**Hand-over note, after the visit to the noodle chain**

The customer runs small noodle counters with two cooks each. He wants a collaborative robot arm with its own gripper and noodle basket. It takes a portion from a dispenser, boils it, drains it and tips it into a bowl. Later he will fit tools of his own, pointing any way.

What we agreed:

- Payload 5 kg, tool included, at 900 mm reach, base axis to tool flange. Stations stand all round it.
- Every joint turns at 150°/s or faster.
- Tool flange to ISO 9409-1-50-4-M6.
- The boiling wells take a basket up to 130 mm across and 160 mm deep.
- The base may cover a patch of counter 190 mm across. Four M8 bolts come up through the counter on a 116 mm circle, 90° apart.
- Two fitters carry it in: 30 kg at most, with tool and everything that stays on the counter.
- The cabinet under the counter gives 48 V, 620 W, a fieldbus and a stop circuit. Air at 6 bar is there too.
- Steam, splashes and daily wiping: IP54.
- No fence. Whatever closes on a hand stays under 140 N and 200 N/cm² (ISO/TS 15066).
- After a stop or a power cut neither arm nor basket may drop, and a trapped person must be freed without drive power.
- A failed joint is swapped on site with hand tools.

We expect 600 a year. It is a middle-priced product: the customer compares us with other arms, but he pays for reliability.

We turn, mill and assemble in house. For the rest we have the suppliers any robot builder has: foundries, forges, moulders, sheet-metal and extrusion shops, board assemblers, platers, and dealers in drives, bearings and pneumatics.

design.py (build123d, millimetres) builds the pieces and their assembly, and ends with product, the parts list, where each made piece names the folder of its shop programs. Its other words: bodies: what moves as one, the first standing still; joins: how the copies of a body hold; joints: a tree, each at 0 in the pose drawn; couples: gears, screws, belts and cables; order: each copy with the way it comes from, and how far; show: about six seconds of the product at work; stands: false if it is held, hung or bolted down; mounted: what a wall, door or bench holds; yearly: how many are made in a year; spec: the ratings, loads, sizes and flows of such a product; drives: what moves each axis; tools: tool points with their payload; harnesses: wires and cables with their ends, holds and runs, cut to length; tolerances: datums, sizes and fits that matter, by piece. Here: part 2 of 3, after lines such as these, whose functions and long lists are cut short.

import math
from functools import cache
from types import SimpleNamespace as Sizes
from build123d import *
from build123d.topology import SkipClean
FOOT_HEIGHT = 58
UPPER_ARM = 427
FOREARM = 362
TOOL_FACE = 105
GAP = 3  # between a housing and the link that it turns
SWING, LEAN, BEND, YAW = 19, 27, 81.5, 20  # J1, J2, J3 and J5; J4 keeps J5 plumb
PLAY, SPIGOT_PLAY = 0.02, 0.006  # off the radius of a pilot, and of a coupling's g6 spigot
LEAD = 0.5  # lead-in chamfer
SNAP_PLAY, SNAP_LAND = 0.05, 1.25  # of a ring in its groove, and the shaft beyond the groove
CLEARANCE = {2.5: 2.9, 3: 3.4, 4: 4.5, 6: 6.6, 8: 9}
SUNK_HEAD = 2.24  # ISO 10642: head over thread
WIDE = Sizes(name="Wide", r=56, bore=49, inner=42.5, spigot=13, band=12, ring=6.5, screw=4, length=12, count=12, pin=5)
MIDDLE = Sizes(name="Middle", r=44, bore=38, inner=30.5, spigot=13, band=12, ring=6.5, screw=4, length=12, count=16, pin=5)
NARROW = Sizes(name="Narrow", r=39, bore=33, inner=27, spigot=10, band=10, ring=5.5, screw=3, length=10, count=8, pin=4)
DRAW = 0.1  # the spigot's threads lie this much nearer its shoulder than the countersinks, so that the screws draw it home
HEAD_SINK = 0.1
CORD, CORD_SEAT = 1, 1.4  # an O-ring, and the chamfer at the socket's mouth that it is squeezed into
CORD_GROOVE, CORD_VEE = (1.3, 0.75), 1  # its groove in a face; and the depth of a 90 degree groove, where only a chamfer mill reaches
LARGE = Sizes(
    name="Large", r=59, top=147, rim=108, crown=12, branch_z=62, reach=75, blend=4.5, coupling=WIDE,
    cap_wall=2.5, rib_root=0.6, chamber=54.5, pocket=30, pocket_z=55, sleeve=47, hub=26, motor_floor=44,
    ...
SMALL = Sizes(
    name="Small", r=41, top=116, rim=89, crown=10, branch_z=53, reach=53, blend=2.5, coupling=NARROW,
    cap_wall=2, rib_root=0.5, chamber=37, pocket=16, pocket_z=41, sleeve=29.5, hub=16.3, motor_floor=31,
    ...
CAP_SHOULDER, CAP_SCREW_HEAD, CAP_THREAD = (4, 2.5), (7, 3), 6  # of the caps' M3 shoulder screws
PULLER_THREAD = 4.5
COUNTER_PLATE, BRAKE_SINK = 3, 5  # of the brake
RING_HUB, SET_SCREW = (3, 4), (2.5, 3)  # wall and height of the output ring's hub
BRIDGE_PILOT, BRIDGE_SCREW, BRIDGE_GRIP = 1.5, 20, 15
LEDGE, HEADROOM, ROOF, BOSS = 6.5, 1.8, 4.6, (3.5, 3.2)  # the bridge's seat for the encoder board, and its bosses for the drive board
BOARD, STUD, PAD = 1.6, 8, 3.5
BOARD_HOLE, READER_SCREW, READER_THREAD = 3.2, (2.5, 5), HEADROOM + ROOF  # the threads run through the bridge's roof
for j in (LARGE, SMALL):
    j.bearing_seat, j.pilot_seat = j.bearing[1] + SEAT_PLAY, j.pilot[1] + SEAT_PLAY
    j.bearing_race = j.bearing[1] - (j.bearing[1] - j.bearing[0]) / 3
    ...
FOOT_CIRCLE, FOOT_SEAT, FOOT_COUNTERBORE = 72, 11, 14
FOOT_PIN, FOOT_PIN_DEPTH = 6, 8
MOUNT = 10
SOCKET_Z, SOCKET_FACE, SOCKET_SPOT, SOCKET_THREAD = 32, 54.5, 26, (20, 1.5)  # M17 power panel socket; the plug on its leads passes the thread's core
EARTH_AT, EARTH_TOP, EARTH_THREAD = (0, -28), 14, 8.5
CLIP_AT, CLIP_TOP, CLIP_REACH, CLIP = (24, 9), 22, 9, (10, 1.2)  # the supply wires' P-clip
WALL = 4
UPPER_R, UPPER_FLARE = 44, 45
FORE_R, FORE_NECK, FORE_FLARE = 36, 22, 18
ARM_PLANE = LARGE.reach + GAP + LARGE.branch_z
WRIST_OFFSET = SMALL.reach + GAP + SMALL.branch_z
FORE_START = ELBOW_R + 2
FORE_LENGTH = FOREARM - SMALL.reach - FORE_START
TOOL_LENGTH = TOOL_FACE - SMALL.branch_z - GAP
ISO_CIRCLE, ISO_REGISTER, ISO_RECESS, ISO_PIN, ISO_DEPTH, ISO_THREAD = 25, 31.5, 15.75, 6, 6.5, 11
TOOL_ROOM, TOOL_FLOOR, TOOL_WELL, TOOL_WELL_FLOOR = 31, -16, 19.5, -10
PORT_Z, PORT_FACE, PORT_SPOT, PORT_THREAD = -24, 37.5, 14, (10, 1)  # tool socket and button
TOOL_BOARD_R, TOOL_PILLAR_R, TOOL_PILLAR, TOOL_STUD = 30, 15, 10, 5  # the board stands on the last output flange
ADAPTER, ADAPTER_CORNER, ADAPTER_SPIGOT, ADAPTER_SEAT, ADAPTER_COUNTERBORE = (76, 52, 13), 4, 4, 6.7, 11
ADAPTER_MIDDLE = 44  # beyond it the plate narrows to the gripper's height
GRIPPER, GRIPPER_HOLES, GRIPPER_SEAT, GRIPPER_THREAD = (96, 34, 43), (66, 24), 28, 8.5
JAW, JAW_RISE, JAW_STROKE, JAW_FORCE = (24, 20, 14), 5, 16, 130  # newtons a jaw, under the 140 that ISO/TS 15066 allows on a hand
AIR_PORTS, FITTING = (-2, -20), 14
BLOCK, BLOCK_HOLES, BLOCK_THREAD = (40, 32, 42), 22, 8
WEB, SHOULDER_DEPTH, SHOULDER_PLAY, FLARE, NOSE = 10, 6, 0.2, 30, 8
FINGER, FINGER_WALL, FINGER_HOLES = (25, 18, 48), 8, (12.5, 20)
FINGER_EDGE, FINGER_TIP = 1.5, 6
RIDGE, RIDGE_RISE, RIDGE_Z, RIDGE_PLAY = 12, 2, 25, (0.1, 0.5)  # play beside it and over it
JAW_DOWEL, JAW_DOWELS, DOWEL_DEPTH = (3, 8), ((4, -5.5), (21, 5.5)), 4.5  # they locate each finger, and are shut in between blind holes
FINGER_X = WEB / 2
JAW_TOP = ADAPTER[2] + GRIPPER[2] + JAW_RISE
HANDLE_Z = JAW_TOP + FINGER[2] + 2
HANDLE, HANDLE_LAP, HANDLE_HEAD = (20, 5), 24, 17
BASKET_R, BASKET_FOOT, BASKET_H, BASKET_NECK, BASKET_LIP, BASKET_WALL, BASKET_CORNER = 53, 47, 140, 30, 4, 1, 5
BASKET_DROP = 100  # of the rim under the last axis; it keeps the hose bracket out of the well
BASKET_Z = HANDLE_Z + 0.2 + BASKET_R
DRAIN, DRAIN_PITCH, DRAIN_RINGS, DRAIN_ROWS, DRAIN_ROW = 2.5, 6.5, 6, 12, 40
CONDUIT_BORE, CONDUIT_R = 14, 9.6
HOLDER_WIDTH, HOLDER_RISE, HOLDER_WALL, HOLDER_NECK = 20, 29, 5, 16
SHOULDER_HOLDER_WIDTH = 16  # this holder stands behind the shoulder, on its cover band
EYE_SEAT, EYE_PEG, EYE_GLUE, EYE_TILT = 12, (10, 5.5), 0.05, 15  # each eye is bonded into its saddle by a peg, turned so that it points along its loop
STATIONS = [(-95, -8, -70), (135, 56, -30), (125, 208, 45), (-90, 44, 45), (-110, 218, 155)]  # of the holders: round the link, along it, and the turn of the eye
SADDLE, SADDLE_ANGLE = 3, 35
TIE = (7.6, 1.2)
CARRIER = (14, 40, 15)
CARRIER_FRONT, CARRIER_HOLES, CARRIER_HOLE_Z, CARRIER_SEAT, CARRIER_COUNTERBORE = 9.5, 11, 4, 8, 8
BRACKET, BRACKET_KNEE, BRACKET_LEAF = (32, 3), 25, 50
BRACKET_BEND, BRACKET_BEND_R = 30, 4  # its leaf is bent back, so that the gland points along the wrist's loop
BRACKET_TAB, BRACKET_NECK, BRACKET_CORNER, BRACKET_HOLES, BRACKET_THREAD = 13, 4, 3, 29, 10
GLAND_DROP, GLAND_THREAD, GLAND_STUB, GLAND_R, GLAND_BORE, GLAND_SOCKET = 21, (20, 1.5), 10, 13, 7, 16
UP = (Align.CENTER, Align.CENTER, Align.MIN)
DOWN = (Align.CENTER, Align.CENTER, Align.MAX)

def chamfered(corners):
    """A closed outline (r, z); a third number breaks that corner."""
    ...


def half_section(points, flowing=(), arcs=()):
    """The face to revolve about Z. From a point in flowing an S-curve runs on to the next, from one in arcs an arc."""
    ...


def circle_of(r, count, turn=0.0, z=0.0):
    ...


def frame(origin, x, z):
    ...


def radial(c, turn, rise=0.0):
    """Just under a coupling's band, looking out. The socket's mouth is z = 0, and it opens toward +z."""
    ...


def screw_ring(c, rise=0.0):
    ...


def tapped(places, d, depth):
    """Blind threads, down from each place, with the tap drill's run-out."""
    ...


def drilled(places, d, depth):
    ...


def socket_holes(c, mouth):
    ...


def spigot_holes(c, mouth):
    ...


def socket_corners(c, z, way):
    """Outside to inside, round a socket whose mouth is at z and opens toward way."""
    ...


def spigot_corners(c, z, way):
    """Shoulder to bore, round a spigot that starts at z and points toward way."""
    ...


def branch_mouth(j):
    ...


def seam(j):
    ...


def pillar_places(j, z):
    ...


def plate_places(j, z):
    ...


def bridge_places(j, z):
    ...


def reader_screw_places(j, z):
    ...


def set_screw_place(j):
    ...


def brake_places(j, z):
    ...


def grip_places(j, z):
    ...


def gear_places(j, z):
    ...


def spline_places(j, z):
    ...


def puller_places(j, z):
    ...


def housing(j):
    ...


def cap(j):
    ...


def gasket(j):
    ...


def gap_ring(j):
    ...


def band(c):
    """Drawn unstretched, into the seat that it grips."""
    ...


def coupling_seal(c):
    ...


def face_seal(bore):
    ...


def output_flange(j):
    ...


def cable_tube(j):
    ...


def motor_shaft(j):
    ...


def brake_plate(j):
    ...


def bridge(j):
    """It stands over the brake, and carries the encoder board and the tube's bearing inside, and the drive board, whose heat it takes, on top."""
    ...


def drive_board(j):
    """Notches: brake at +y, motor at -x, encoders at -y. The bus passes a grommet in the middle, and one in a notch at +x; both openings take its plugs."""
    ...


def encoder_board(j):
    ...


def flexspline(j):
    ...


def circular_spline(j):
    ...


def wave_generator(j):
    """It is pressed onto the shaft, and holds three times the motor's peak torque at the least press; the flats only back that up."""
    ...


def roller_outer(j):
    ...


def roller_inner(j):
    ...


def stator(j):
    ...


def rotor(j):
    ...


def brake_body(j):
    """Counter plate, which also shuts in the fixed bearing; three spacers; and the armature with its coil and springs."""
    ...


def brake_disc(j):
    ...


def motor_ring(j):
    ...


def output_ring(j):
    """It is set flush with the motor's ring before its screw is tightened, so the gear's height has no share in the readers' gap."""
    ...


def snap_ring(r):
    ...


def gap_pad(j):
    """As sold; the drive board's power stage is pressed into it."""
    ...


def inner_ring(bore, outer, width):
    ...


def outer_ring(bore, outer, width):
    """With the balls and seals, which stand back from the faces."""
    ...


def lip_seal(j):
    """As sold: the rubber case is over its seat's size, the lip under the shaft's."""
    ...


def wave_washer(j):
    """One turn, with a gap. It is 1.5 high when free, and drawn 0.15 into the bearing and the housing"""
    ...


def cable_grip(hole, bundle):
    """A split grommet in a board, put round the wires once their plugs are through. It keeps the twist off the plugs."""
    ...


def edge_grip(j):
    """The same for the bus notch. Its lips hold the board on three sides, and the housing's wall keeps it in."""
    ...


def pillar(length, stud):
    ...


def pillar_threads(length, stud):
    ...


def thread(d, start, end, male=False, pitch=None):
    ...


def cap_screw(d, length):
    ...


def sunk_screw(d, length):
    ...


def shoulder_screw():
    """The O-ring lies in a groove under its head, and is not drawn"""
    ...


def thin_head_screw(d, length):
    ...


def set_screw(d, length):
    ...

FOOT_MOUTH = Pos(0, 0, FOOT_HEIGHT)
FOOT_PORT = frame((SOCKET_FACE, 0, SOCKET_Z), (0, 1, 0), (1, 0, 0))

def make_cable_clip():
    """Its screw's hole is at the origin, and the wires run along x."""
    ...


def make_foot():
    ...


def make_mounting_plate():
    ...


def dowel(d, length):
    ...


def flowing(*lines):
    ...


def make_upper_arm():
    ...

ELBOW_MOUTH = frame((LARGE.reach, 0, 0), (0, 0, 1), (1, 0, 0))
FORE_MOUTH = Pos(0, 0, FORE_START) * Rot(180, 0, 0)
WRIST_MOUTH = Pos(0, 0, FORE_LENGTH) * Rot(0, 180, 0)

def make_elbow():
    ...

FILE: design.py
def forearm_lines():
    """Outside and inside, each from the elbow to the wrist."""
    end, start = FORE_LENGTH, MIDDLE.band
    outside = [(MIDDLE.r, start), (FORE_R, start + FORE_NECK), (FORE_R, end - FORE_FLARE), (NARROW.r, end)]
    inside = [(MIDDLE.bore - 2.5, MIDDLE.spigot + 1), (FORE_R - WALL, start + FORE_NECK - 2), (FORE_R - WALL, end - 26), (NARROW.inner, end - 2)]
    return outside, inside


def make_forearm():
    outside, inside = forearm_lines()
    corners = [*socket_corners(MIDDLE, 0, -1)[:0:-1], *outside, *spigot_corners(NARROW, FORE_LENGTH, 1), *inside[::-1]]
    with BuildPart() as part:
        revolve(Rot(0, 0, 90) * half_section(chamfered(corners), flowing(outside, inside[::-1])))
        socket_holes(MIDDLE, Rot(180, 0, 0))
        spigot_holes(NARROW, WRIST_MOUTH)
    return part.part


# ================================================================ tool flange
TOOL_MOUTH = Pos(0, 0, -TOOL_LENGTH) * Rot(180, 0, 0)
TOOL_PORTS = [frame((-PORT_FACE, 0, PORT_Z), (0, 1, 0), (-1, 0, 0)), frame((0, PORT_FACE, PORT_Z), (1, 0, 0), (0, 1, 0))]
ISO_PIN_AT = (ISO_CIRCLE, 0)


def iso_places(z):
    return circle_of(ISO_CIRCLE, 4, 45, z)


def tool_pillar_places(z):
    return circle_of(TOOL_PILLAR_R, 3, 60, z)


def tool_flange_profile():
    return chamfered([
        (0, -ISO_DEPTH), (ISO_RECESS, -ISO_DEPTH), (ISO_RECESS, 0, LEAD), (ISO_REGISTER, 0, LEAD), (ISO_REGISTER, -ISO_DEPTH), (NARROW.r, -ISO_DEPTH, 2),
        *socket_corners(NARROW, -TOOL_LENGTH, -1), (TOOL_ROOM, NARROW.spigot + 1 - TOOL_LENGTH), (TOOL_ROOM, TOOL_FLOOR),
        (TOOL_WELL, TOOL_FLOOR), (TOOL_WELL, TOOL_WELL_FLOOR), (0, TOOL_WELL_FLOOR),
    ])


def make_tool_flange():
    with BuildPart() as part:
        revolve(half_section(tool_flange_profile()))
        socket_holes(NARROW, TOOL_MOUTH)
        tapped(iso_places(0), 6, ISO_THREAD)
        drilled([ISO_PIN_AT], ISO_PIN, ISO_DEPTH)
        drilled([ISO_PIN_AT], ISO_PIN - 0.2, ISO_DEPTH + 1)
        with Locations(*TOOL_PORTS):
            Cylinder(PORT_SPOT / 2, 3, align=UP, mode=Mode.SUBTRACT)
        drilled(TOOL_PORTS, PORT_THREAD[0], 9)
    return part.part


def make_tool_board():
    with BuildPart() as part:
        Cylinder(TOOL_BOARD_R, BOARD, align=UP)
        drilled(tool_pillar_places(BOARD), BOARD_HOLE, BOARD)
        drilled([(0, 0, BOARD)], SMALL.centre_hole, BOARD)
        drilled([(TOOL_BOARD_R, 0, BOARD)], 2 * NARROW.pin, BOARD)  # the coupling's pin passes here
    return part.part


def panel_socket(mount, depth, across, nose, height, pins):
    """A round socket with a hexagon, screwed into a wall at z = 0."""
    with BuildPart() as part:
        with BuildSketch():
            RegularPolygon(across / 2, 6, major_radius=False)
        extrude(amount=3)
        Cylinder(mount / 2, depth, align=DOWN)
        Cylinder(nose / 2, height, align=UP)
        drilled([(0, 0, height)], nose - 2, height - 3)
        with Locations(*circle_of(nose / 4, pins, 0, 3)):
            Cylinder(nose / 20, height - 4, align=UP)
    return part.part


def make_guide_button():
    with BuildPart() as part:
        Cylinder(PORT_THREAD[0] / 2, 10, align=DOWN)
        Cylinder(6.5, 2, align=UP)
        Cylinder(4, 3, align=UP)
    return part.part


# ================================================================ gripper and basket
CARRIER_PLACES = [frame((ADAPTER[0] / 2, side * CARRIER_HOLES / 2, CARRIER_HOLE_Z), (0, 1, 0), (1, 0, 0)) for side in (1, -1)]
AIR_PLACES = [frame((x, -GRIPPER[1] / 2, 12), (1, 0, 0), (0, -1, 0)) for x in AIR_PORTS]
GROOVE_Z, GROOVE_WIDTH, GROOVE_FLOOR = JAW_TOP + RIDGE_Z - HANDLE_Z, RIDGE + 2 * (RIDGE_RISE + RIDGE_PLAY[0]), WEB / 2 - RIDGE_RISE - RIDGE_PLAY[1]
BRACKET_EDGE, BRACKET_SINK = ADAPTER[0] / 2 + CARRIER[0], SUNK_HEAD * 4 + 2 * HEAD_SINK
BRACKET_AXIS = Axis((0, -BRACKET_KNEE, -BRACKET_BEND_R), (1, 0, 0))
LEAF = Pos(BRACKET_AXIS.position) * Rot(BRACKET_BEND, 0, 0) * Pos(0, 0, BRACKET_BEND_R)
GLAND_HOLE = (BRACKET_EDGE - BRACKET[0] / 2, -GLAND_DROP)


def block_places(z):
    return [(0, side * BLOCK_HOLES / 2, z) for side in (1, -1)]


def dowel_places(z):
    return [(x, y, z) for x, y in JAW_DOWELS]


def gripper_places(z):
    return [(sx * GRIPPER_HOLES[0] / 2, sy * GRIPPER_HOLES[1] / 2, z) for sx in (1, -1) for sy in (1, -1)]


def bracket_places(z):
    return [(BRACKET_EDGE - BRACKET_TAB / 2, side * BRACKET_HOLES / 2, z) for side in (1, -1)]


def adapter_outline():
    end = [(ADAPTER_MIDDLE / 2, -ADAPTER[1] / 2), (ADAPTER[0] / 2, -GRIPPER[1] / 2), (ADAPTER[0] / 2, GRIPPER[1] / 2), (ADAPTER_MIDDLE / 2, ADAPTER[1] / 2)]
    with BuildSketch() as outline:
        Polygon(*end, *[(-x, -y) for x, y in end], align=None)
        fillet(outline.vertices(), ADAPTER_CORNER)
    return outline.sketch


def make_adapter():
    with BuildPart() as part:
        extrude(adapter_outline(), amount=ADAPTER[2])
        Cylinder(ISO_RECESS - PLAY, ADAPTER_SPIGOT, align=DOWN)
        chamfer(part.edges().sort_by(Axis.Z)[0], LEAD)
        with Locations(*iso_places(ADAPTER[2])):
            CounterBoreHole(CLEARANCE[6] / 2, ADAPTER_COUNTERBORE / 2, ADAPTER[2] - ADAPTER_SEAT)
        drilled([(*ISO_PIN_AT, ADAPTER[2])], ISO_PIN + 2 * PLAY, ADAPTER[2])
        tapped(gripper_places(ADAPTER[2]), 4, GRIPPER_THREAD)
        tapped(CARRIER_PLACES, 4, BRACKET_THREAD)
    return part.part


def jaw_section(play):
    with BuildSketch(Plane.YZ) as section:
        Rectangle(JAW[1] + 2 * play, JAW[2] + play, align=(Align.CENTER, Align.MAX))
        with Locations((0, 2 - JAW[2])):
            Rectangle(JAW[1] + 3 + 2 * play, 4 + 2 * play)
    return section.sketch


def make_gripper_body():
    guide = Pos(0, 0, GRIPPER[2] + JAW_RISE) * jaw_section(0.05)
    with BuildPart() as part:
        Box(*GRIPPER, align=UP)
        chamfer(part.edges().filter_by(Axis.Z), 3)
        extrude(guide, amount=FINGER_X + JAW[0] + JAW_STROKE, both=True, mode=Mode.SUBTRACT)
        with Locations((0, 0, GRIPPER[2])):
            Box(2 * FINGER_X - 2, JAW[1] + 4, JAW[2], align=DOWN)
        with Locations(*gripper_places(GRIPPER[2])):
            CounterBoreHole(CLEARANCE[4] / 2, 3.7, GRIPPER[2] - GRIPPER_SEAT)
        drilled(AIR_PLACES, 5, 6)
    return part.part


def make_gripper_jaw():
    with BuildPart() as part:
        extrude(jaw_section(0), amount=JAW[0])
        drilled([(x, 0, 0) for x in FINGER_HOLES], 4, 10)
        drilled(dowel_places(0), JAW_DOWEL[0], JAW_DOWEL[1] / 2)
    return part.part


def make_finger():
    """A blade that tapers at its tip and has eased edges, so that it finds the block's channel."""
    foot, width, length = FINGER
    taper = FINGER_TIP * math.tan(math.radians(FLARE))
    with BuildPart() as part:
        with BuildSketch(Plane.XZ):
            Polygon((0, 0), (foot, 0), (foot, FINGER_WALL), (FINGER_WALL, FINGER_WALL), (FINGER_WALL, length), (taper, length), (0, length - FINGER_TIP), align=None)
        extrude(amount=width / 2, both=True)
        with BuildSketch(Plane.YZ):
            Rectangle(width, length - FINGER_TIP, align=(Align.CENTER, Align.MIN))
            with Locations((0, length - FINGER_TIP)):
                Trapezoid(width, FINGER_TIP, 90 - FLARE, align=(Align.CENTER, Align.MIN))
        extrude(amount=foot, mode=Mode.INTERSECT)
        with BuildSketch(Plane.XZ):
            top, root = RIDGE / 2, RIDGE / 2 + RIDGE_RISE
            Polygon((0, RIDGE_Z - root), (0, RIDGE_Z + root), (-RIDGE_RISE, RIDGE_Z + top), (-RIDGE_RISE, RIDGE_Z - top), align=None)
        extrude(amount=width / 2, both=True)
        with BuildSketch():
            with Locations((-RIDGE_RISE, 0)), GridLocations(1, width, 1, 2):
                RegularPolygon(FINGER_EDGE + RIDGE_RISE, 4)
        extrude(amount=length, mode=Mode.SUBTRACT)
        drilled([(x, 0, FINGER_WALL) for x in FINGER_HOLES], CLEARANCE[4], FINGER_WALL)
        drilled(dowel_places(DOWEL_DEPTH), JAW_DOWEL[0] + PLAY, DOWEL_DEPTH)
        drilled(dowel_places(DOWEL_DEPTH + 1), JAW_DOWEL[0] - 0.2, 1)
    return part.part


def make_grip_block():
    """The handle's face is z = 0. Each channel flares toward its side, a groove crosses it for the finger's ridge, and the nose is tapered."""
    width, height, length = BLOCK
    half, knee = FINGER[1] / 2 + SHOULDER_PLAY, WEB / 2 + SHOULDER_DEPTH
    mouth = half + (width / 2 - knee) * math.tan(math.radians(FLARE))
    with BuildPart() as part:
        Box(*BLOCK, align=DOWN)
        chamfer(part.edges().filter_by(Axis.Y).group_by(Axis.Z)[0], NOSE)
        with BuildSketch():
            with PolarLocations(0, 2):
                Polygon((WEB / 2, -half), (knee, -half), (width / 2, -mouth), (width / 2, mouth), (knee, half), (WEB / 2, half), align=None)
        extrude(amount=-length, mode=Mode.SUBTRACT)
        with Locations((0, 0, GROOVE_Z)), PolarLocations(GROOVE_FLOOR + width / 2, 2):
            Box(width, height, GROOVE_WIDTH, mode=Mode.SUBTRACT)
        tapped(block_places(0), 4, BLOCK_THREAD)
    return part.part


def handle_outline():
    with BuildSketch() as outline:
        with Locations((0, HANDLE_HEAD)):
            RectangleRounded(HANDLE[0], HANDLE_HEAD + BASKET_DROP + HANDLE_LAP, 2, align=(Align.CENTER, Align.MAX))
    return outline.sketch


def make_handle():
    """Its lap is rounded to the basket's wall, and leaves no crevice."""
    with BuildPart() as part:
        extrude(handle_outline(), amount=HANDLE[1])
        with BuildSketch(Plane.XZ.offset(BASKET_DROP - 1)):
            Rectangle(HANDLE[0] + 2, HANDLE[1])
            with Locations((0, BASKET_Z - HANDLE_Z)):
                Circle(BASKET_R, mode=Mode.SUBTRACT)
        extrude(amount=HANDLE_LAP + 1, mode=Mode.SUBTRACT)
        drilled(block_places(HANDLE[1]), CLEARANCE[4], HANDLE[1])
    return part.part


def basket_line(out):
    """From the middle of the bottom to the lip, this far outside the inner face."""
    lip = BASKET_R + BASKET_LIP + BASKET_WALL
    with BuildLine() as line:
        Polyline((0, -out), (BASKET_FOOT + out, -out), (BASKET_R + out, BASKET_H - BASKET_NECK), (BASKET_R + out, BASKET_H - out), (lip, BASKET_H - out))
        fillet(line.vertices().sort_by_distance((BASKET_FOOT, 0, 0))[0], BASKET_CORNER + out)
        fillet(line.vertices().sort_by_distance((BASKET_R, BASKET_H, 0))[0], 3 - out)
    return line.line


def drain_places():
    """Rings in the bottom, and staggered rows up the tapered wall."""
    floor = [Pos(p) for ring in range(DRAIN_RINGS + 1) for p in circle_of(ring * DRAIN_PITCH, max(1, 6 * ring))]
    slope = (BASKET_R - BASKET_FOOT) / (BASKET_H - BASKET_NECK)
    rows = [(row, BASKET_CORNER + (row + 1) * DRAIN_PITCH) for row in range(DRAIN_ROWS)]
    return floor + [Rot(0, 0, 360 * (k + 0.25 + row / 2) / DRAIN_ROW) * Pos(BASKET_FOOT + slope * z, 0, z) * Rot(0, 90, 0) for row, z in rows for k in range(DRAIN_ROW)]


def make_basket():
    inside, outside, lip = basket_line(0), basket_line(BASKET_WALL), BASKET_R + BASKET_LIP + BASKET_WALL
    with BuildPart() as part:
        with BuildSketch(Plane.XZ):
            with BuildLine():
                add([*inside.edges(), *outside.edges()])
                Line((0, 0), (0, -BASKET_WALL))
                Line((lip, BASKET_H), (lip, BASKET_H - BASKET_WALL))
            make_face()
        revolve()
        with SkipClean(), Locations(*drain_places()):
            Cylinder(DRAIN / 2, 4 * BASKET_WALL, mode=Mode.SUBTRACT)
    return part.part


def make_air_fitting():
    with BuildPart() as part:
        with BuildSketch():
            RegularPolygon(4.5, 6, major_radius=False)
        extrude(amount=FITTING - 3)
        Cylinder(4, FITTING, align=UP)
        Cylinder(2.5, 4, align=DOWN)
        Hole(1.25)
    return part.part


# ================================================================ what holds the conduit
def make_bracket_block():
    with BuildPart() as part:
        with Locations((BRACKET_EDGE, 0, CARRIER_FRONT)):
            Box(*CARRIER, align=(Align.MAX, Align.CENTER, Align.MAX))
        with Locations(*[place * Pos(0, 0, CARRIER[0]) for place in CARRIER_PLACES]):
            CounterBoreHole(CLEARANCE[4] / 2, CARRIER_COUNTERBORE / 2, CARRIER[0] - CARRIER_SEAT)
        tapped(bracket_places(CARRIER_FRONT), 4, BRACKET_THREAD)
    return part.part


def bracket_tab(bottom):
    with BuildSketch() as tab:
        with Locations((BRACKET_EDGE, bottom)):
            Rectangle(BRACKET_TAB, CARRIER[1] / 2 - bottom, align=(Align.MAX, Align.MIN))
        fillet(tab.vertices().group_by(Axis.Y)[-1], BRACKET_CORNER)
    return tab.sketch


def bracket_leaf():
    """It hangs from the end of the bend at y = 0."""
    tab, inner = BRACKET_EDGE - BRACKET_TAB, BRACKET_EDGE - BRACKET[0]
    with BuildSketch() as leaf:
        Polygon((BRACKET_EDGE, -BRACKET_LEAF), (BRACKET_EDGE, 0), (tab, 0), (tab, -BRACKET_NECK), (inner, -BRACKET_NECK), (inner, -BRACKET_LEAF), align=None)
        fillet([corner for corner in leaf.vertices() if corner.Y < 0], BRACKET_CORNER)
        with Locations(GLAND_HOLE):
            Circle(GLAND_THREAD[0] / 2 + 0.25, mode=Mode.SUBTRACT)
    return leaf.sketch


def make_conduit_bracket():
    """Its tab stands beside the adapter, and y is up."""
    tab, leaf = bracket_tab(-BRACKET_KNEE), LEAF * bracket_leaf()
    with BuildPart() as part:
        extrude(tab, amount=BRACKET[1])
        revolve(part.faces().sort_by(Axis.Y)[0], BRACKET_AXIS, BRACKET_BEND)
        with Locations(*bracket_places(BRACKET[1])):
            CounterSinkHole(CLEARANCE[4] / 2, BRACKET_SINK / 2, counter_sink_angle=90)
        extrude(leaf, amount=BRACKET[1])
    return part.part


def make_conduit_gland():
    stub = GLAND_THREAD[0] / 2
    with BuildPart() as part:
        revolve(half_section(chamfered([
            (GLAND_BORE, -GLAND_STUB), (stub, -GLAND_STUB), (stub, 0), (GLAND_R, 0), (GLAND_R, GLAND_SOCKET, 1.5), (CONDUIT_R, GLAND_SOCKET), (CONDUIT_R, 2), (GLAND_BORE, 2),
        ])))
    return part.part


def make_gland_nut():
    with BuildPart() as part:
        with BuildSketch():
            RegularPolygon(13, 6, major_radius=False)
            Circle(GLAND_THREAD[0] / 2, mode=Mode.SUBTRACT)
        extrude(amount=5)
    return part.part


EYE_FOOT, EYE_BORE = Pos(EYE_SEAT, 0, 0) * Rot(0, 90, 0), Pos(HOLDER_RISE, 0, 0) * Rot(0, EYE_TILT, 0)
EYE_SOCKET = (EYE_PEG[0] + 2 * EYE_GLUE, EYE_PEG[1] + 0.5)


def holder_slot(length):
    with BuildPart() as slot:
        with Locations((SADDLE + 0.4, 0, 0)):
            Box(2 * TIE[1], length, TIE[0] + 0.6)
    return slot.part


def holder(r, width=HOLDER_WIDTH):
    """Saddle and neck. The link's surface passes through the origin, and its axis lies along z toward -x."""
    with BuildPart() as part:
        with BuildSketch():
            with BuildLine():
                CenterArc((-r, 0), r + SADDLE / 2, -SADDLE_ANGLE, 2 * SADDLE_ANGLE)
            trace(line_width=SADDLE)
            with Locations((1, 0)):
                Rectangle(EYE_SEAT - 1, HOLDER_NECK, align=(Align.MIN, Align.CENTER))
        extrude(amount=width / 2, both=True)
        add(holder_slot(HOLDER_NECK + 4), mode=Mode.SUBTRACT)
        drilled([EYE_FOOT], *EYE_SOCKET)
    return part.part


def make_eye():
    with BuildPart() as part:
        with Locations(EYE_FOOT):
            Cylinder(HOLDER_NECK / 2, HOLDER_RISE - EYE_SEAT, align=UP)
            Cylinder(EYE_PEG[0] / 2, EYE_PEG[1], align=DOWN)
        with Locations(EYE_BORE):
            Cylinder(CONDUIT_R + HOLDER_WALL, HOLDER_WIDTH)
            Cylinder(CONDUIT_R, 2 * HOLDER_WIDTH, mode=Mode.SUBTRACT)
    return part.part


def tie_outline(r, out):
    """Round a link of radius r and over a holder's saddle, this far off them."""
    corner = Vector(-r, 0) + Vector(r + SADDLE + out, 0).rotate(Axis.Z, SADDLE_ANGLE + 1)
    landing = Vector(-r, 0) + Vector(r + out, 0).rotate(Axis.Z, SADDLE_ANGLE + 24)
    with BuildSketch() as outline:
        with BuildLine():
            ThreePointArc(corner, (SADDLE + out, 0), (corner.X, -corner.Y))
            ThreePointArc(landing, (-2 * r - out, 0), (landing.X, -landing.Y))
            Line(corner, landing)
            Line((corner.X, -corner.Y), (landing.X, -landing.Y))
        make_face()
    return outline.sketch


def link_tie(r):
    with BuildPart() as part:
        extrude(tie_outline(r, TIE[1]), amount=TIE[0] / 2, both=True)
        extrude(tie_outline(r, 0), amount=TIE[0] / 2, both=True, mode=Mode.SUBTRACT)
    return part.part


# ================================================================ the pieces made in more than one size
def make_large_housing():
    return housing(LARGE)


def make_small_housing():
    return housing(SMALL)


def make_large_cap():
    return cap(LARGE)


def make_small_cap():
    return cap(SMALL)


def make_large_gasket():
    return gasket(LARGE)


def make_small_gasket():
    return gasket(SMALL)


def make_large_gap_ring():
    return gap_ring(LARGE)


def make_small_gap_ring():
    return gap_ring(SMALL)


def make_large_output_flange():
    return output_flange(LARGE)


def make_small_output_flange():
    return output_flange(SMALL)


def make_large_cable_tube():
    return cable_tube(LARGE)


def make_small_cable_tube():
    return cable_tube(SMALL)


def make_large_motor_shaft():
    return motor_shaft(LARGE)


def make_small_motor_shaft():
    return motor_shaft(SMALL)


def make_large_brake_plate():
    return brake_plate(LARGE)


def make_small_brake_plate():
    return brake_plate(SMALL)


def make_large_bridge():
    return bridge(LARGE)


def make_small_bridge():
    return bridge(SMALL)


def make_large_drive_board():
    return drive_board(LARGE)


def make_small_drive_board():
    return drive_board(SMALL)


def make_large_encoder_board():
    return encoder_board(LARGE)


def make_small_encoder_board():
    return encoder_board(SMALL)


def make_wide_band():
    return band(WIDE)


def make_middle_band():
    return band(MIDDLE)


def make_narrow_band():
    return band(NARROW)


def make_shoulder_holder():
    return holder(WIDE.r, SHOULDER_HOLDER_WIDTH)


def make_holder():
    return holder(UPPER_R)


def make_forearm_holder():
    return holder(FORE_R)


# ================================================================ where everything stands
FOOT = Pos(0, 0, MOUNT) * Rot(0, 0, 90 - SWING)
WAIST = FOOT * Pos(0, 0, FOOT_HEIGHT + GAP) * Rot(0, 0, SWING)
SHOULDER = WAIST * Pos(0, 0, LARGE.branch_z) * Rot(-LEAN, 0, 0)
ELBOW = SHOULDER * Pos(0, 0, UPPER_ARM) * Rot(-BEND, 0, 0)
WRIST = ELBOW * Pos(0, 0, FOREARM) * Rot(LEAN + BEND, 0, 0)
HAND = WRIST * Pos(WRIST_OFFSET, 0, -WRIST_OFFSET) * Rot(0, 0, -YAW)
TOOL = HAND * frame((0, TOOL_FACE, 0), (-1, 0, 0), (0, 1, 0))
UPPER = SHOULDER * Pos(ARM_PLANE, 0, LARGE.reach)
FORE = ELBOW * Pos(0, 0, FORE_START)
OVER = Rot(180, 0, 0)

SIZE = {1: LARGE, 2: LARGE, 3: LARGE, 4: SMALL, 5: SMALL, 6: SMALL}
HOUSING = {
    1: WAIST,
    2: SHOULDER * frame((LARGE.reach + GAP, 0, 0), (0, 0, 1), (1, 0, 0)),
    3: SHOULDER * frame((LARGE.reach + GAP, 0, UPPER_ARM), (0, 0, -1), (1, 0, 0)),
    4: ELBOW * frame((SMALL.branch_z, 0, FOREARM), (0, 0, -1), (-1, 0, 0)),
    5: WRIST * frame((WRIST_OFFSET, 0, -SMALL.branch_z), (-1, 0, 0), (0, 0, 1)),
    6: HAND * frame((0, SMALL.branch_z, 0), (0, 0, 1), (0, -1, 0)),
}
BRANCH = {k: HOUSING[k] * branch_mouth(SIZE[k]) for k in SIZE}
# Each coupling, with its socket's mouth; 1 to 6 take the joints' output flanges
COUPLINGS = {
    1: (WIDE, FOOT * FOOT_MOUTH), 2: (WIDE, BRANCH[1]), "shoulder": (WIDE, BRANCH[2]), "elbow": (WIDE, BRANCH[3]), 3: (WIDE, ELBOW * ELBOW_MOUTH),
    "forearm": (MIDDLE, ELBOW * FORE_MOUTH), "wrist": (NARROW, BRANCH[4]), 4: (NARROW, BRANCH[5]), 5: (NARROW, BRANCH[6]), 6: (NARROW, TOOL * TOOL_MOUTH),
}
OUTPUT = {k: COUPLINGS[k][1] * Pos(0, 0, GAP) for k in SIZE}

GRIPPER_AT = TOOL * Pos(0, 0, ADAPTER[2])
JAWS = [TOOL * Rot(0, 0, turn) * Pos(FINGER_X, 0, JAW_TOP) for turn in (0, 180)]
HANDLE_AT = TOOL * Pos(0, 0, HANDLE_Z)
BASKET_AT = TOOL * frame((0, -BASKET_DROP - BASKET_H, BASKET_Z), (1, 0, 0), (0, 1, 0))
BRACKET_AT = TOOL * Pos(0, 0, CARRIER_FRONT)
GLAND_AT = BRACKET_AT * LEAF * Pos(*GLAND_HOLE, BRACKET[1])
TOOL_BOARD_AT = OUTPUT[6] * Pos(0, 0, SMALL.flange_floor - TOOL_PILLAR) * OVER
BOARD_AT = {**{k: HOUSING[k] * Pos(0, 0, SIZE[k].board_z) for k in SIZE}, 7: TOOL_BOARD_AT}
CLIP_PLACE = FOOT * Pos(*CLIP_AT, CLIP_TOP)
HOLDERS = [
    link * Rot(0, 0, turn) * Pos(r, 0, z)
    for (link, r), (turn, z, _) in zip([(BRANCH[1], WIDE.r), *[(UPPER, UPPER_R)] * 2, *[(FORE, FORE_R)] * 2], STATIONS)
]
EYE_PLACES = [place * Rot(turn, 0, 0) for place, (*_, turn) in zip(HOLDERS, STATIONS)]

def module_layout(j):
    """Each piece of a joint: what carries it, and the places of its copies."""
    at = lambda *heights: [Pos(0, 0, z) for z in heights]
    each = lambda points, turn=Pos(): [Pos(p) * turn for p in points]
    return {
        "housing": ("housing", at(0)),
        "cap": ("housing", at(0)),
        "gasket": ("housing", [seam(j).location]),
        "cap screw": ("housing", each(pillar_places(j, j.boss_z + CAP_SHOULDER[1]))),
        "flexspline": ("housing", at(0)),
        "roller outer ring": ("housing", at(0)),
        "gear screw": ("housing", each(gear_places(j, j.race_z[0]), OVER)),
        "shaft seal": ("housing", at(j.seal_z)),
        "bulkhead O-ring": ("housing", at(j.bulkhead + CORD_VEE / (1 + math.sqrt(2)))),
        "bearing outer ring": ("housing", at(j.bearing_z, j.fixed_z)),
        "wave washer": ("housing", at(j.washer_z)),
        "stator": ("housing", at(0)),
        "brake plate": ("housing", at(0)),
        "plate screw": ("housing", each(plate_places(j, j.plate_seat))),
        "brake": ("housing", at(0)),
        "brake screw": ("housing", each(brake_places(j, j.brake_top - BRAKE_SINK))),
        "bridge": ("housing", at(0)),
        "bridge screw": ("housing", each(bridge_places(j, j.bridge_z + BRIDGE_GRIP))),
        "tube outer ring": ("housing", at(j.roof_z)),
        "encoder board": ("housing", at(j.reader_z)),
        "reader screw": ("housing", each(reader_screw_places(j, j.reader_z), OVER)),
        "gap pad": ("housing", [Pos(j.pad_x, 0, j.roof_z + ROOF)]),
        "drive board": ("housing", at(j.board_z)),
        "edge grip": ("housing", each(grip_places(j, j.board_z)[1:])),
        "top pillar": ("housing", each(pillar_places(j, j.board_z + BOARD))),
        "motor shaft": ("rotor", at(0)),
        "rotor": ("rotor", at(0)),
        "bearing inner ring": ("rotor", at(j.bearing_z, j.fixed_z)),
        "bearing snap ring": ("rotor", at(j.plate_top)),
        "pilot inner ring": ("rotor", at(j.pilot_z)),
        "wave generator": ("rotor", at(0)),
        "cam snap ring": ("rotor", at(j.cam_groove + SNAP_PLAY)),
        "brake disc": ("rotor", at(0)),
        "motor encoder ring": ("rotor", at(0)),
        "circular spline": ("output", at(0)),
        "roller inner ring": ("output", at(0)),
        "output flange": ("output", at(0)),
        "spline O-ring": ("output", at(j.spline_z[0] - CORD_GROOVE[1] / 2)),
        "flange screw": ("output", each(spline_places(j, j.flange_floor), OVER)),
        "pilot outer ring": ("output", at(j.pilot_z)),
        "gap ring": ("output", at(0)),
        "cable tube": ("output", at(0)),
        "tube inner ring": ("output", at(j.roof_z)),
        "output encoder ring": ("output", at(0)),
        "ring screw": ("output", [set_screw_place(j)]),
    }


def in_joints(j, name, piece):
    side, places = module_layout(j)[name]
    return [(OUTPUT if side == "output" else HOUSING)[k] * place * piece for k in SIZE if SIZE[k] is j for place in places]


def in_couplings(c, piece, places):
    return [mouth * place * piece for size, mouth in COUPLINGS.values() if size is c for place in places]


def at_each(piece, base, places):
    return [base * (p if isinstance(p, Location) else Pos(p)) * piece for p in places]


if __name__ == "__main__":
    assembly = Compound(children=[
        FOOT * Pos(0, 0, -MOUNT) * make_mounting_plate(),  # Mounting plate-1
        *at_each(dowel(FOOT_PIN, 14), FOOT, circle_of(FOOT_CIRCLE, 2, 90, -8)),  # Foot pin
        FOOT * make_foot(),  # Foot-1
        UPPER * make_upper_arm(),  # Upper arm-1
        ELBOW * make_elbow(),  # Elbow-1
        FORE * make_forearm(),  # Forearm-1
        TOOL * make_tool_flange(),  # Tool flange-1
        *in_joints(LARGE, "housing", make_large_housing()),  # Large housing
        *in_joints(LARGE, "cap", make_large_cap()),  # Large cap
        *in_joints(LARGE, "gasket", make_large_gasket()),  # Large gasket
        *in_joints(LARGE, "gap ring", make_large_gap_ring()),  # Large gap ring
        *in_joints(LARGE, "output flange", make_large_output_flange()),  # Large output flange
        *in_joints(LARGE, "cable tube", make_large_cable_tube()),  # Large cable tube
        *in_joints(LARGE, "motor shaft", make_large_motor_shaft()),  # Large motor shaft
        *in_joints(LARGE, "brake plate", make_large_brake_plate()),  # Large brake plate
        *in_joints(LARGE, "bridge", make_large_bridge()),  # Large bridge
        *in_joints(LARGE, "drive board", make_large_drive_board()),  # Large drive board
        *in_joints(LARGE, "encoder board", make_large_encoder_board()),  # Large encoder board
        *in_joints(LARGE, "flexspline", flexspline(LARGE)),  # Large flexspline
        *in_joints(LARGE, "circular spline", circular_spline(LARGE)),  # Large circular spline
        *in_joints(LARGE, "wave generator", wave_generator(LARGE)),  # Large wave generator
        *in_joints(LARGE, "roller outer ring", roller_outer(LARGE)),  # Large roller outer ring
        *in_joints(LARGE, "roller inner ring", roller_inner(LARGE)),  # Large roller inner ring
        *in_joints(LARGE, "stator", stator(LARGE)),  # Large stator
        *in_joints(LARGE, "rotor", rotor(LARGE)),  # Large rotor
        *in_joints(LARGE, "brake", brake_body(LARGE)),  # Large brake
        *in_joints(LARGE, "brake disc", brake_disc(LARGE)),  # Large brake disc
        *in_joints(LARGE, "bearing outer ring", outer_ring(*LARGE.bearing)),  # Large bearing outer ring
        *in_joints(LARGE, "bearing inner ring", inner_ring(*LARGE.bearing)),  # Large bearing inner ring
        *in_joints(LARGE, "pilot outer ring", outer_ring(*LARGE.pilot)),  # Large pilot outer ring
        *in_joints(LARGE, "pilot inner ring", inner_ring(*LARGE.pilot)),  # Large pilot inner ring
        *in_joints(LARGE, "shaft seal", lip_seal(LARGE)),  # Large shaft seal
        *in_joints(LARGE, "bulkhead O-ring", face_seal(LARGE.bulkhead_seal)),  # Large bulkhead O-ring
        *in_joints(LARGE, "spline O-ring", face_seal(LARGE.spline_seal)),  # Large spline O-ring
        *in_joints(LARGE, "wave washer", wave_washer(LARGE)),  # Large wave washer
        *in_joints(LARGE, "motor encoder ring", motor_ring(LARGE)),  # Large motor encoder ring
        *in_joints(LARGE, "output encoder ring", output_ring(LARGE)),  # Large output encoder ring
        *in_joints(LARGE, "tube outer ring", outer_ring(*LARGE.tube_bearing)),  # Large tube outer ring
        *in_joints(LARGE, "tube inner ring", inner_ring(*LARGE.tube_bearing)),  # Large tube inner ring
        *in_joints(LARGE, "bearing snap ring", snap_ring(LARGE.bearing[0])),  # Large bearing snap ring
        *in_joints(LARGE, "cam snap ring", snap_ring(LARGE.cam_seat)),  # Large cam snap ring
        *in_joints(LARGE, "gap pad", gap_pad(LARGE)),  # Large gap pad
        *in_joints(LARGE, "edge grip", edge_grip(LARGE)),  # Large edge grip
        *in_joints(LARGE, "top pillar", pillar(LARGE.top_pillar, STUD)),  # Large top pillar
        *in_joints(LARGE, "ring screw", set_screw(*SET_SCREW)),  # Large ring screw
        *in_joints(LARGE, "reader screw", thin_head_screw(*READER_SCREW)),  # Large reader screw
        *in_joints(LARGE, "bridge screw", cap_screw(3, BRIDGE_SCREW)),  # Large bridge screw
        *in_joints(LARGE, "gear screw", cap_screw(LARGE.screw, LARGE.gear_screw)),  # Large gear screw
        *in_joints(LARGE, "flange screw", cap_screw(LARGE.screw, LARGE.spline_screw)),  # Large flange screw
        *in_joints(LARGE, "plate screw", cap_screw(LARGE.screw, LARGE.plate_screw)),  # Large plate screw
        *in_joints(LARGE, "brake screw", cap_screw(*LARGE.brake_screw)),  # Large brake screw
        *in_joints(LARGE, "cap screw", shoulder_screw()),  # Large cap screw
        *in_joints(SMALL, "housing", make_small_housing()),  # Small housing
        *in_joints(SMALL, "cap", make_small_cap()),  # Small cap
        *in_joints(SMALL, "gasket", make_small_gasket()),  # Small gasket
        *in_joints(SMALL, "gap ring", make_small_gap_ring()),  # Small gap ring
        *in_joints(SMALL, "output flange", make_small_output_flange()),  # Small output flange
        *in_joints(SMALL, "cable tube", make_small_cable_tube()),  # Small cable tube
        *in_joints(SMALL, "motor shaft", make_small_motor_shaft()),  # Small motor shaft
        *in_joints(SMALL, "brake plate", make_small_brake_plate()),  # Small brake plate
        *in_joints(SMALL, "bridge", make_small_bridge()),  # Small bridge
        *in_joints(SMALL, "drive board", make_small_drive_board()),  # Small drive board
        *in_joints(SMALL, "encoder board", make_small_encoder_board()),  # Small encoder board
        *in_joints(SMALL, "flexspline", flexspline(SMALL)),  # Small flexspline
        *in_joints(SMALL, "circular spline", circular_spline(SMALL)),  # Small circular spline
        *in_joints(SMALL, "wave generator", wave_generator(SMALL)),  # Small wave generator
        *in_joints(SMALL, "roller outer ring", roller_outer(SMALL)),  # Small roller outer ring
        *in_joints(SMALL, "roller inner ring", roller_inner(SMALL)),  # Small roller inner ring
        *in_joints(SMALL, "stator", stator(SMALL)),  # Small stator
        *in_joints(SMALL, "rotor", rotor(SMALL)),  # Small rotor
        *in_joints(SMALL, "brake", brake_body(SMALL)),  # Small brake
        *in_joints(SMALL, "brake disc", brake_disc(SMALL)),  # Small brake disc
        *in_joints(SMALL, "bearing outer ring", outer_ring(*SMALL.bearing)),  # Small bearing outer ring
        *in_joints(SMALL, "bearing inner ring", inner_ring(*SMALL.bearing)),  # Small bearing inner ring
        *in_joints(SMALL, "pilot outer ring", outer_ring(*SMALL.pilot)),  # Small pilot outer ring
        *in_joints(SMALL, "pilot inner ring", inner_ring(*SMALL.pilot)),  # Small pilot inner ring
        *in_joints(SMALL, "shaft seal", lip_seal(SMALL)),  # Small shaft seal
        *in_joints(SMALL, "bulkhead O-ring", face_seal(SMALL.bulkhead_seal)),  # Small bulkhead O-ring
        *in_joints(SMALL, "spline O-ring", face_seal(SMALL.spline_seal)),  # Small spline O-ring
        *in_joints(SMALL, "wave washer", wave_washer(SMALL)),  # Small wave washer
        *in_joints(SMALL, "motor encoder ring", motor_ring(SMALL)),  # Small motor encoder ring
        *in_joints(SMALL, "output encoder ring", output_ring(SMALL)),  # Small output encoder ring
        *in_joints(SMALL, "tube outer ring", outer_ring(*SMALL.tube_bearing)),  # Small tube outer ring
        *in_joints(SMALL, "tube inner ring", inner_ring(*SMALL.tube_bearing)),  # Small tube inner ring
        *in_joints(SMALL, "bearing snap ring", snap_ring(SMALL.bearing[0])),  # Small bearing snap ring
        *in_joints(SMALL, "cam snap ring", snap_ring(SMALL.cam_seat)),  # Small cam snap ring
        *in_joints(SMALL, "gap pad", gap_pad(SMALL)),  # Small gap pad
        *in_joints(SMALL, "edge grip", edge_grip(SMALL)),  # Small edge grip
        *in_joints(SMALL, "top pillar", pillar(SMALL.top_pillar, STUD)),  # Small top pillar
        *in_joints(SMALL, "ring screw", set_screw(*SET_SCREW)),  # Small ring screw
        *in_joints(SMALL, "reader screw", thin_head_screw(*READER_SCREW)),  # Small reader screw
        *in_joints(SMALL, "bridge screw", cap_screw(3, BRIDGE_SCREW)),  # Small bridge screw
        *in_joints(SMALL, "gear screw", cap_screw(SMALL.screw, SMALL.gear_screw)),  # Small gear screw
        *in_joints(SMALL, "flange screw", cap_screw(SMALL.screw, SMALL.spline_screw)),  # Small flange screw
        *in_joints(SMALL, "plate screw", cap_screw(SMALL.screw, SMALL.plate_screw)),  # Small plate screw
        *in_joints(SMALL, "brake screw", cap_screw(*SMALL.brake_screw)),  # Small brake screw
        *in_joints(SMALL, "cap screw", shoulder_screw()),  # Small cap screw
        *at_each(cable_grip(LARGE.centre_hole, LARGE.bundle), Pos(), [BOARD_AT[1], BOARD_AT[2]]),  # Trunk grip
        BOARD_AT[3] * cable_grip(LARGE.centre_hole, SMALL.bundle),  # Elbow grip-1
        *at_each(cable_grip(SMALL.centre_hole, SMALL.bundle), Pos(), [BOARD_AT[k] for k in (4, 5, 6, 7)]),  # Wrist grip
        *in_couplings(WIDE, make_wide_band(), [Pos()]),  # Wide band
        *in_couplings(WIDE, coupling_seal(WIDE), [Pos()]),  # Wide O-ring
        *in_couplings(WIDE, sunk_screw(WIDE.screw, WIDE.length), screw_ring(WIDE, DRAW / 2)),  # Wide coupling screw
        *in_couplings(WIDE, dowel(WIDE.pin, WIDE.length), [radial(WIDE, 0) * OVER]),  # Wide coupling pin
        *in_couplings(MIDDLE, make_middle_band(), [Pos()]),  # Middle band
        *in_couplings(MIDDLE, coupling_seal(MIDDLE), [Pos()]),  # Middle O-ring
        *in_couplings(MIDDLE, sunk_screw(MIDDLE.screw, MIDDLE.length), screw_ring(MIDDLE, DRAW / 2)),  # Middle coupling screw
        *in_couplings(MIDDLE, dowel(MIDDLE.pin, MIDDLE.length), [radial(MIDDLE, 0) * OVER]),  # Middle coupling pin
        *in_couplings(NARROW, make_narrow_band(), [Pos()]),  # Narrow band
        *in_couplings(NARROW, coupling_seal(NARROW), [Pos()]),  # Narrow O-ring
        *in_couplings(NARROW, sunk_screw(NARROW.screw, NARROW.length), screw_ring(NARROW, DRAW / 2)),  # Narrow coupling screw
        *in_couplings(NARROW, dowel(NARROW.pin, NARROW.length), [radial(NARROW, 0) * OVER]),  # Narrow coupling pin
        *at_each(cap_screw(8, 20), FOOT, circle_of(FOOT_CIRCLE, 4, 45, FOOT_SEAT)),  # Foot screw
        FOOT * FOOT_PORT * panel_socket(SOCKET_THREAD[0], 11, 22, 17, 18, 8),  # Supply socket-1
        FOOT * Pos(*EARTH_AT, EARTH_TOP) * cap_screw(4, 6),  # Earth screw-1
        CLIP_PLACE * make_cable_clip(),  # Cable clip-1
        CLIP_PLACE * Pos(0, 0, 2 * CLIP[1]) * cap_screw(4, 8),  # Clip screw-1
        TOOL_BOARD_AT * make_tool_board(),  # Tool board-1
        *at_each(pillar(TOOL_PILLAR, TOOL_STUD), TOOL_BOARD_AT, tool_pillar_places(-TOOL_PILLAR)),  # Tool pillar
        *at_each(cap_screw(3, 8), TOOL_BOARD_AT, tool_pillar_places(BOARD)),  # Tool board screw
        TOOL * TOOL_PORTS[0] * panel_socket(PORT_THREAD[0], 9, 11, 8, 9, 8),  # Tool socket-1
        TOOL * TOOL_PORTS[1] * make_guide_button(),  # Guide button-1
        TOOL * Pos(*ISO_PIN_AT, -6) * dowel(ISO_PIN, 14),  # Tool pin-1
        TOOL * make_adapter(),  # Gripper adapter-1
        *at_each(cap_screw(6, 16), TOOL, iso_places(ADAPTER_SEAT)),  # Adapter screw
        GRIPPER_AT * make_gripper_body(),  # Gripper body-1
        *at_each(cap_screw(4, 35), GRIPPER_AT, gripper_places(GRIPPER_SEAT)),  # Gripper screw
        *at_each(make_air_fitting(), GRIPPER_AT, AIR_PLACES),  # Air fitting
        *at_each(make_gripper_jaw(), Pos(), JAWS),  # Gripper jaw
        *at_each(make_finger(), Pos(), JAWS),  # Finger
        *[jaw * Pos(p) * dowel(*JAW_DOWEL) for jaw in JAWS for p in dowel_places(-JAW_DOWEL[1] / 2)],  # Jaw dowel
        *[jaw * Pos(x, 0, FINGER_WALL) * cap_screw(4, 16) for jaw in JAWS for x in FINGER_HOLES],  # Finger screw
        HANDLE_AT * make_grip_block(),  # Grip block-1
        HANDLE_AT * make_handle(),  # Basket handle-1
        *at_each(cap_screw(4, 12), HANDLE_AT, block_places(HANDLE[1])),  # Block screw
        BASKET_AT * make_basket(),  # Basket-1
        TOOL * make_bracket_block(),  # Bracket block-1
        *[TOOL * place * Pos(0, 0, CARRIER_SEAT) * cap_screw(4, 16) for place in CARRIER_PLACES],  # Bracket block screw
        BRACKET_AT * make_conduit_bracket(),  # Conduit bracket-1
        *at_each(sunk_screw(4, 12), BRACKET_AT, bracket_places(BRACKET[1] - HEAD_SINK)),  # Bracket screw
        GLAND_AT * make_conduit_gland(),  # Conduit gland-1
        GLAND_AT * Pos(0, 0, -BRACKET[1]) * OVER * make_gland_nut(),  # Gland nut-1
        HOLDERS[0] * make_shoulder_holder(),  # Shoulder holder-1
        HOLDERS[1] * make_holder(),  # Yellow holder-1
        HOLDERS[2] * make_holder(),  # White holder-1
        *at_each(make_forearm_holder(), Pos(), HOLDERS[3:]),  # Forearm holder
        *at_each(make_eye(), Pos(), [EYE_PLACES[n] for n in (0, 2)]),  # White eye
        *at_each(make_eye(), Pos(), [EYE_PLACES[n] for n in (1, 3, 4)]),  # Yellow eye
        HOLDERS[0] * link_tie(WIDE.r),  # Shoulder tie-1
        *at_each(link_tie(UPPER_R), Pos(), HOLDERS[1:3]),  # Upper arm tie
        *at_each(link_tie(FORE_R), Pos(), HOLDERS[3:]),  # Forearm tie
    ])


# ================================================================ the product
def point(place, *xyz):
    return [round(v, 3) for v in (place * Pos(*xyz)).position]


def way(place, *xyz):
    return [round(v, 6) for v in ((place * Pos(*xyz)).position - place.position).normalized()]


def of(k, *names):
    """The copies of these pieces in joint k."""
    j, layout = SIZE[k], module_layout(SIZE[k])
    return [f"{j.name} {name}-{(k - 1) % 3 * len(layout[name][1]) + n + 1}" for name in names for n in range(len(layout[name][1]))]


def one(k, name):
    return of(k, name)[0]


def side_of(k, side):
    return of(k, *[name for name, (carrier, _) in module_layout(SIZE[k]).items() if carrier == side]) + [CENTRE_GRIP[k]] * (side == "housing")


def coupling_copies(key):
    """The screws, the pin, the band and the O-ring."""
    c = COUPLINGS[key][0]
    index = [other for other, (size, _) in COUPLINGS.items() if size is c].index(key)
    return [f"{c.name} coupling screw-{index * c.count + n + 1}" for n in range(c.count)] + [f"{c.name} {name}-{index + 1}" for name in ("coupling pin", "band", "O-ring")]


def many(name, count, first=1):
    return [f"{name}-{first + n}" for n in range(count)]


WHITE, BLUE, STEEL = "#f2f2f0 paint", "#2a86d0 plastic", "stainless steel"
CAST, BAR, STAINLESS = "aluminium A356", "aluminium 6061-T6", "stainless steel 304"


def made(name, material, finish, **more):
    return {name: {"folder": name.lower().replace(" ", "_"), "material": material, "finish": finish, **more}}


def bought(what, material, finish, grams, **more):
    return {"bought": what, "material": material, "finish": finish, "grams": grams, **more}


def screw(d, length, **more):
    return {"bought": f"ISO4762 M{d}x{length}", **more}


def spacer(length, stud):
    return bought(f"hexagon spacer M3 x {length}, male-female, stud {stud}", STEEL, STEEL, round(0.17 * length, 1), threads=pillar_threads(length, stud))


def grommet(hole, bundle):
    return bought(f"split cable grommet {bundle:g} x {hole:g}", "rubber NBR", "black rubber", round(hole**2 / 270, 1))


def o_ring(bore):
    return bought(f"O-ring {bore} x {CORD}", "rubber NBR", "black rubber", round(bore / 320, 1))


def snap(r):
    return bought(f"snap ring SW {2 * r:g}, a circlip for shafts", "spring steel", "blackened steel", round(r**2 / 100, 1), flexible=True)


def nonius(track):
    return f"magnetic nonius encoder ring, {track[0]} and {track[0] - 1} pole pairs of {track[1]:g} mm"


def module_pieces(j, gear, motor, brake, bearings, grams):
    size = lambda ring: f"{2 * ring[0]:g}x{2 * ring[1]:g}x{ring[2]:g}"
    bearing, pilot, tube = (f"ball bearing {number}-2RS {size(ring)}" for number, ring in zip(bearings, (j.bearing, j.pilot, j.tube_bearing)))
    tapped_ring = [thread(j.screw, a, b) for a, b in zip(spline_places(j, j.spline_z[1]), spline_places(j, j.spline_z[1] + 3 * j.screw))]
    pullers = [thread(j.puller[1], a, b) for a, b in zip(puller_places(j, j.cam_z), puller_places(j, j.cam_z + PULLER_THREAD))]
    units = {
        "flexspline": bought(gear, "steel", "steel", grams.flexspline),
        "circular spline": bought(gear, "steel", "steel", grams.spline),
        "wave generator": bought(gear, "steel", "steel", grams.cam, threads=pullers),
        "roller outer ring": bought(gear, "steel", "steel", grams.outer),
        "roller inner ring": bought(gear, "steel", "steel", grams.inner, threads=tapped_ring),
        "stator": bought(motor, "steel", "copper", grams.stator),
        "rotor": bought(motor, "steel", "nickel", grams.rotor),
        "brake": bought(brake, "steel", "zinc steel", grams.brake),
        "brake disc": bought(brake, "steel", "blackened steel", grams.disc),
        "bearing outer ring": bought(bearing, "steel", "steel", 0.65 * grams.bearing),
        "bearing inner ring": bought(bearing, "steel", "steel", 0.35 * grams.bearing),
        "pilot outer ring": bought(pilot, "steel", "steel", 0.65 * grams.pilot),
        "pilot inner ring": bought(pilot, "steel", "steel", 0.35 * grams.pilot),
        "tube outer ring": bought(tube, "steel", "steel", 0.65 * grams.tube),
        "tube inner ring": bought(tube, "steel", "steel", 0.35 * grams.tube),
        "bearing snap ring": snap(j.bearing[0]),
        "cam snap ring": snap(j.cam_seat),
        "shaft seal": bought(f"radial shaft seal {size(j.seal)}", "rubber FKM", "brown rubber", 2),
        "bulkhead O-ring": o_ring(j.bulkhead_seal),
        "spline O-ring": o_ring(j.spline_seal),
        "wave washer": bought(f"wave washer for a {2 * j.bearing[1]:g} mm bearing, {j.washer[0]} waves, {j.washer[1]:g} thick", "spring steel", "blackened steel", round(j.bearing[1] * j.washer[1] / 18, 2), flexible=True),
        "motor encoder ring": bought(f"{nonius(j.motor_track)}, on a hub, bore {2 * j.pilot[0]:g} R6", "aluminium", "dark grey paint", grams.rings[0]),
        "output encoder ring": bought(f"{nonius(j.output_track)}, on a hub, bore {2 * j.tube[1]:g}", "steel", "dark grey paint", grams.rings[1],
                                      threads=[thread(SET_SCREW[0], point(set_screw_place(j)), point(set_screw_place(j), 0, 0, -RING_HUB[0]))]),
        "ring screw": {"bought": "ISO4026 M{}x{}".format(*SET_SCREW)},
        "reader screw": bought("thin-head screw M{}x{}".format(*READER_SCREW), STEEL, STEEL, 0.3, threads=[thread(READER_SCREW[0], (0, 0, 0), (0, 0, -READER_SCREW[1]), True)]),
        "bridge screw": screw(3, BRIDGE_SCREW),
        "gap pad": bought(f"soft thermal gap pad {j.pad[0]} x {j.pad[1]} x {PAD}, 5 W/m K, tacky", "silicone", "grey rubber", round(0.003 * PAD * math.prod(j.pad), 1)),
        "edge grip": bought(f"split slide-in cable grommet {j.bundle:g} for a {j.bus_notch[1]} mm notch", "rubber NBR", "black rubber", round(math.prod(j.bus_notch) / 170, 1)),
        "top pillar": spacer(j.top_pillar, STUD),
        "gear screw": screw(j.screw, j.gear_screw),
        "flange screw": screw(j.screw, j.spline_screw),
        "plate screw": screw(j.screw, j.plate_screw),
        "brake screw": screw(*j.brake_screw),
        "cap screw": bought("sealing shoulder screw M3, shoulder {:g} x {:g}, O-ring under the head, nylon locking patch".format(*CAP_SHOULDER), STEEL, STEEL, 1.4,
                            threads=[thread(3, (0, 0, -CAP_SHOULDER[1]), (0, 0, -CAP_SHOULDER[1] - CAP_THREAD), True)]),
    }
    return {
        **made(f"{j.name} housing", CAST, WHITE),
        **made(f"{j.name} cap", "PC-ABS", BLUE),
        **made(f"{j.name} gasket", "foam", "#dfe6ee rubber"),
        **made(f"{j.name} gap ring", "rubber NBR", "#55585a rubber"),
        **made(f"{j.name} output flange", BAR, "aluminium"),
        **made(f"{j.name} cable tube", STAINLESS, STEEL),
        **made(f"{j.name} motor shaft", "alloy steel 42CrMo4", "steel"),
        **made(f"{j.name} brake plate", BAR, "aluminium"),
        **made(f"{j.name} bridge", BAR, "aluminium"),
        **made(f"{j.name} drive board", "FR4", "green"),
        **made(f"{j.name} encoder board", "FR4", "green"),
        **{f"{j.name} {name}": entry for name, entry in units.items()},
    }


GRIPPER_UNIT = f"pneumatic long-stroke parallel gripper with double-acting cylinder, holding spring and 24 V jaw sensor, 6 bar, {JAW_FORCE} N a jaw, 40 N without air"
pieces = {
    **made("Mounting plate", STAINLESS, STEEL),
    **made("Foot", CAST, WHITE),
    **made("Upper arm", CAST, WHITE),
    **made("Elbow", CAST, WHITE),
    **made("Forearm", CAST, WHITE),
    **made("Tool flange", BAR, "anodised aluminium"),
    **module_pieces(
        LARGE, "strain wave reducer SHG-25-100-2SO with sealed crossed roller bearing, cam bored H6 and tapped to order", "frameless servo motor 85 x 20, 48 V 630 W, 2 N m, 6.4 N m peak",
        "spring-applied holding brake 72 x 15, 48 V 10 W, 2.7 N m", (6707, 6705, 6704),
        Sizes(flexspline=110, spline=190, cam=150, outer=390, inner=490, stator=520, rotor=143, brake=290, disc=27, bearing=15, pilot=7, tube=6, rings=(22, 25)),
    ),
    **module_pieces(
        SMALL, "strain wave reducer SHG-14-100-2SO with sealed crossed roller bearing, cam bored H6 and tapped to order", "frameless servo motor 50 x 14, 48 V 95 W, 0.3 N m, 0.9 N m peak",
        "spring-applied holding brake 48 x 12, 48 V 5 W, 0.3 N m", (6704, 6702, 6701),
        Sizes(flexspline=35, spline=40, cam=25, outer=115, inner=115, stator=120, rotor=26, brake=100, disc=10, bearing=6, pilot=3.5, tube=3, rings=(17, 16)),
    ),
    **{name: entry for c in (WIDE, MIDDLE, NARROW) for name, entry in made(f"{c.name} band", "silicone", "#f2f2f0 rubber").items()},
    **{f"{c.name} coupling screw": {"bought": f"ISO10642 M{c.screw}x{c.length}", "finish": "zinc steel"} for c in (WIDE, MIDDLE, NARROW)},
    **{f"{c.name} coupling pin": {"bought": f"ISO2338 {c.pin}x{c.length}"} for c in (WIDE, MIDDLE, NARROW)},
    "Trunk grip": grommet(LARGE.centre_hole, LARGE.bundle),
    "Elbow grip": grommet(LARGE.centre_hole, SMALL.bundle),
    "Wrist grip": grommet(SMALL.centre_hole, SMALL.bundle),
    **{f"{c.name} O-ring": o_ring(2 * c.bore - 2) for c in (WIDE, MIDDLE, NARROW)},
    "Foot screw": screw(8, 20, finish="blackened steel"),
    "Foot pin": {"bought": "ISO2338 6x14"},
    "Supply socket": bought("M17 power panel socket with M20 x 1.5 mounting thread, 7 + earth, 14 A a contact, with leads", "brass", "nickel", 35, threads=[thread(SOCKET_THREAD[0], (0, 0, 0), (0, 0, -11), True, SOCKET_THREAD[1])]),
    "Earth screw": screw(4, 6),
    "Cable clip": bought(f"P-clip for a {LARGE.bundle} mm bundle", "PA6", "black plastic", 0.6),
    "Clip screw": screw(4, 8),
    **made("Tool board", "FR4", "green"),
    "Tool pillar": spacer(TOOL_PILLAR, TOOL_STUD),
    "Tool board screw": screw(3, 8),
    "Tool socket": bought("M8 panel socket, 8 pins, 30 V 1.5 A, with leads", "brass", "nickel", 8, threads=[thread(PORT_THREAD[0], (0, 0, 0), (0, 0, -9), True, PORT_THREAD[1])]),
    "Guide button": bought("push button M10, IP67, with 3 V LED ring and leads", STEEL, STEEL, 7, threads=[thread(PORT_THREAD[0], (0, 0, 0), (0, 0, -10), True, PORT_THREAD[1])]),
    "Tool pin": {"bought": "ISO2338 6x14"},
    **made("Gripper adapter", BAR, "anodised aluminium"),
    "Adapter screw": screw(6, 16, finish=STEEL),
    "Gripper body": bought(GRIPPER_UNIT, "aluminium", "#e6e8e4 paint", 320, threads=[thread(5, point(p), point(p, 0, 0, -6)) for p in AIR_PLACES]),
    "Gripper jaw": bought(GRIPPER_UNIT, "steel", "steel", 55, threads=[thread(4, (x, 0, 0), (x, 0, -10)) for x in FINGER_HOLES]),
    "Gripper screw": screw(4, 35, finish=STEEL),
    "Air fitting": bought("push-in fitting M5 for 4 mm hose", "brass", "nickel", 4, threads=[thread(5, (0, 0, 0), (0, 0, -4), True)]),
    **made("Finger", STAINLESS, STEEL),
    "Jaw dowel": {"bought": "ISO2338 {}x{}".format(*JAW_DOWEL), "finish": STEEL},
    "Finger screw": screw(4, 16, finish=STEEL),
    **made("Grip block", STAINLESS, STEEL),
    **made("Basket handle", STAINLESS, STEEL),
    "Basket": bought(f"perforated noodle basket {2 * BASKET_R} x {BASKET_H}, {DRAIN} mm holes, without handle", STAINLESS, STEEL, 400),
    "Block screw": screw(4, 12, finish=STEEL),
    **made("Bracket block", BAR, "black anodised aluminium"),
    "Bracket block screw": screw(4, 16, finish=STEEL),
    **made("Conduit bracket", STAINLESS, STEEL),
    "Bracket screw": {"bought": "ISO10642 M4x12", "finish": STEEL},
    "Conduit gland": bought("conduit gland M20 for 19 mm conduit", "PA6", "black plastic", 7, threads=[thread(GLAND_THREAD[0], (0, 0, 0), (0, 0, -GLAND_STUB), True, GLAND_THREAD[1])]),
